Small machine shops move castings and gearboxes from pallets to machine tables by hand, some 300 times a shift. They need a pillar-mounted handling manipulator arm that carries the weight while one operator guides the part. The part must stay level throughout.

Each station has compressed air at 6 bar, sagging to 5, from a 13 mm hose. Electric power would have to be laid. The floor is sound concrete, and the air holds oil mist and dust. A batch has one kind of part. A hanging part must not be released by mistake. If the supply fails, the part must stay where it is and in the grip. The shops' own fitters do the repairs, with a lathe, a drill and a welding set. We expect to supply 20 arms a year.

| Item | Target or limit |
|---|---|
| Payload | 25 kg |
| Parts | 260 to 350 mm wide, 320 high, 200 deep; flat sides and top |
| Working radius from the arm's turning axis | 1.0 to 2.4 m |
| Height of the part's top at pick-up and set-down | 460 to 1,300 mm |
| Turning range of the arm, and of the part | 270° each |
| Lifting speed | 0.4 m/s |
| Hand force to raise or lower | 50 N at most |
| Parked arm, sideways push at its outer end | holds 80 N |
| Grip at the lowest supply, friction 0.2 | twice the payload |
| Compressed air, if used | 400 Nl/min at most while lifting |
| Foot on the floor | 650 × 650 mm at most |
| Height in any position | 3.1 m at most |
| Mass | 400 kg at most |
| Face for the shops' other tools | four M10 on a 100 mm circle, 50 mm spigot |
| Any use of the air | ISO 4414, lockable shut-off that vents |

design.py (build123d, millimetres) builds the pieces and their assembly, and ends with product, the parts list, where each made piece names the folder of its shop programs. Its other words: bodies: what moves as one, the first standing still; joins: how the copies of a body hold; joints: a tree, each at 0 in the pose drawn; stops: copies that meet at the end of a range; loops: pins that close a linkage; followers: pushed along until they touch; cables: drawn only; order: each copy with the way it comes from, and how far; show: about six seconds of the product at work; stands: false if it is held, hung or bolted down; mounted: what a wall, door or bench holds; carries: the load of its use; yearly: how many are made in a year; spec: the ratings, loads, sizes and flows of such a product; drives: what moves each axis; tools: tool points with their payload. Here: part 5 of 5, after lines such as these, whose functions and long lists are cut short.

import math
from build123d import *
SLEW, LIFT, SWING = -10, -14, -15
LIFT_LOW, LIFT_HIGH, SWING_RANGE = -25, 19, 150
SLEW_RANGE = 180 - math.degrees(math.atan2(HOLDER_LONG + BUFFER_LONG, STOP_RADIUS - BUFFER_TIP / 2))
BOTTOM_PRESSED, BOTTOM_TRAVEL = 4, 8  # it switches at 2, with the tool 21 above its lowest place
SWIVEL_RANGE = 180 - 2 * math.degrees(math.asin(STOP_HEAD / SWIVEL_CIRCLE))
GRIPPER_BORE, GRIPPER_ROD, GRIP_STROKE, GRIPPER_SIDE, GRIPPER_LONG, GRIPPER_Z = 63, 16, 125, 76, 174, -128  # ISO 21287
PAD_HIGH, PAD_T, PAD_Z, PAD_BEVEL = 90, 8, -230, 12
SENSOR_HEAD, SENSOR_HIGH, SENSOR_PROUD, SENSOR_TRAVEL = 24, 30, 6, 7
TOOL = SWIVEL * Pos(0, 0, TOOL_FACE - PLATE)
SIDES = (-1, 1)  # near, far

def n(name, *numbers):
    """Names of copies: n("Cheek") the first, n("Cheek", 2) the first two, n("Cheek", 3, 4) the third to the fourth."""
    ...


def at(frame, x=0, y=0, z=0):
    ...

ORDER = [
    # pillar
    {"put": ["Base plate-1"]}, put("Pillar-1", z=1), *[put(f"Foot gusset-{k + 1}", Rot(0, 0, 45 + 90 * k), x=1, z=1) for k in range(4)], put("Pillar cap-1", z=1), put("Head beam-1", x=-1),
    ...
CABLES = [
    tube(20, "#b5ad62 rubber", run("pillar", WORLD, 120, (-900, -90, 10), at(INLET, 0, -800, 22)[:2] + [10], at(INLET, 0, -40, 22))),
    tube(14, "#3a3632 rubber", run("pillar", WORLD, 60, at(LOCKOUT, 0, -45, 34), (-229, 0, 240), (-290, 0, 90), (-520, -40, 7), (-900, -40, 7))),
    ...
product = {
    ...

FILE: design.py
    "stops": [{"joint": "slew", "at": -SLEW_RANGE, "between": ["Slew buffer-2", "Stop holder-1"]}, {"joint": "slew", "at": SLEW_RANGE, "between": ["Stop holder-2", "Slew buffer-1"]},
              {"joint": "lift", "at": LIFT_LOW - LIFT, "between": ["Stop barrel-1", "Lift buffer-1"]}, {"joint": "lift", "at": LIFT_HIGH - LIFT, "between": ["Stop barrel-1", "Top buffer-1"]},
              *[{"joint": "swing", "at": s * SWING_RANGE - SWING, "between": ["Elbow dog-1", "Elbow stop-1"]} for s in SIDES],
              *[{"joint": "swivel", "at": s * SWIVEL_RANGE, "between": ["Stop screw-2", "Stop screw-1"]} for s in SIDES],
              *[{"joint": "grip", "at": s * GRIP_STROKE / 2, "between": ["Grip rod-1", "Grip cylinder-1"]} for s in SIDES],
              *[{"joint": "bottom plunger", "at": end, "between": ["Bottom plunger-1", "Bottom valve-1"]} for end in (-BOTTOM_TRAVEL, 0)],
              *[{"joint": "part plunger", "at": end, "between": ["Part plunger-1", "Part valve-1"]} for end in (0, SENSOR_TRAVEL)],
              {"joint": "door", "at": 0, "between": ["Door-1", "Cabinet-1"]}, {"joint": "door", "at": 180, "between": ["Hinge eye half-1", "Hinge pin half-1"]}],
    # The gripper pulls 1750 N, and 1370 N at 4.7 bar: the two pads hold twice the rated load down to a friction of 0.18.
    # Slew, swing and swivel are moved by hand; the calipers' springs hold the first two with 320 and 200 N m, some 100 N at the grips. Their pads are drawn fixed
    # The lift's brake is the blocking valve, which shuts the cylinder's air in both ways
    "drives": [{"joint": "lift", "by": ["Lift cylinder-1", "Piston rod-1"], "rated": 1690, "peak": 1850, "speed": 20, "brake": True},
               {"joint": "grip", "by": ["Grip cylinder-1", "Grip rod-1"], "rated": 1750, "peak": 1750, "speed": 100}],
    "tools": [{"on": "Tool frame-1", "at": at(TOOL, z=PAD_Z), "payload_kg": 25}],
    "carries": [{"on": ["Fixed jaw-1", "Moving jaw-1"], "newtons": 245}],
    "stands": False, "mounted": ["Base plate-1", *n("Anchor stud", 8)],
    "order": ORDER, "cables": CABLES,
    "show": [{"move": {"lift": -9, "swing": -25, "grip": 55}, "seconds": 1}, {"move": {"grip": -15}, "seconds": 0.7}, {"move": {"lift": 26}, "seconds": 1.2},
             {"move": {"slew": -60, "swing": 70, "swivel": 90}, "seconds": 1.5}, {"move": {"lift": -4}, "seconds": 1}, {"move": {"grip": 55}, "seconds": 0.7},
             {"move": {"slew": 0, "lift": 0, "swing": 0, "swivel": 0, "grip": 0}, "seconds": 1.4}],
    "spec": {"grams": 300000, "mates": [["Spindle-1", "PCD 100"]]},
}
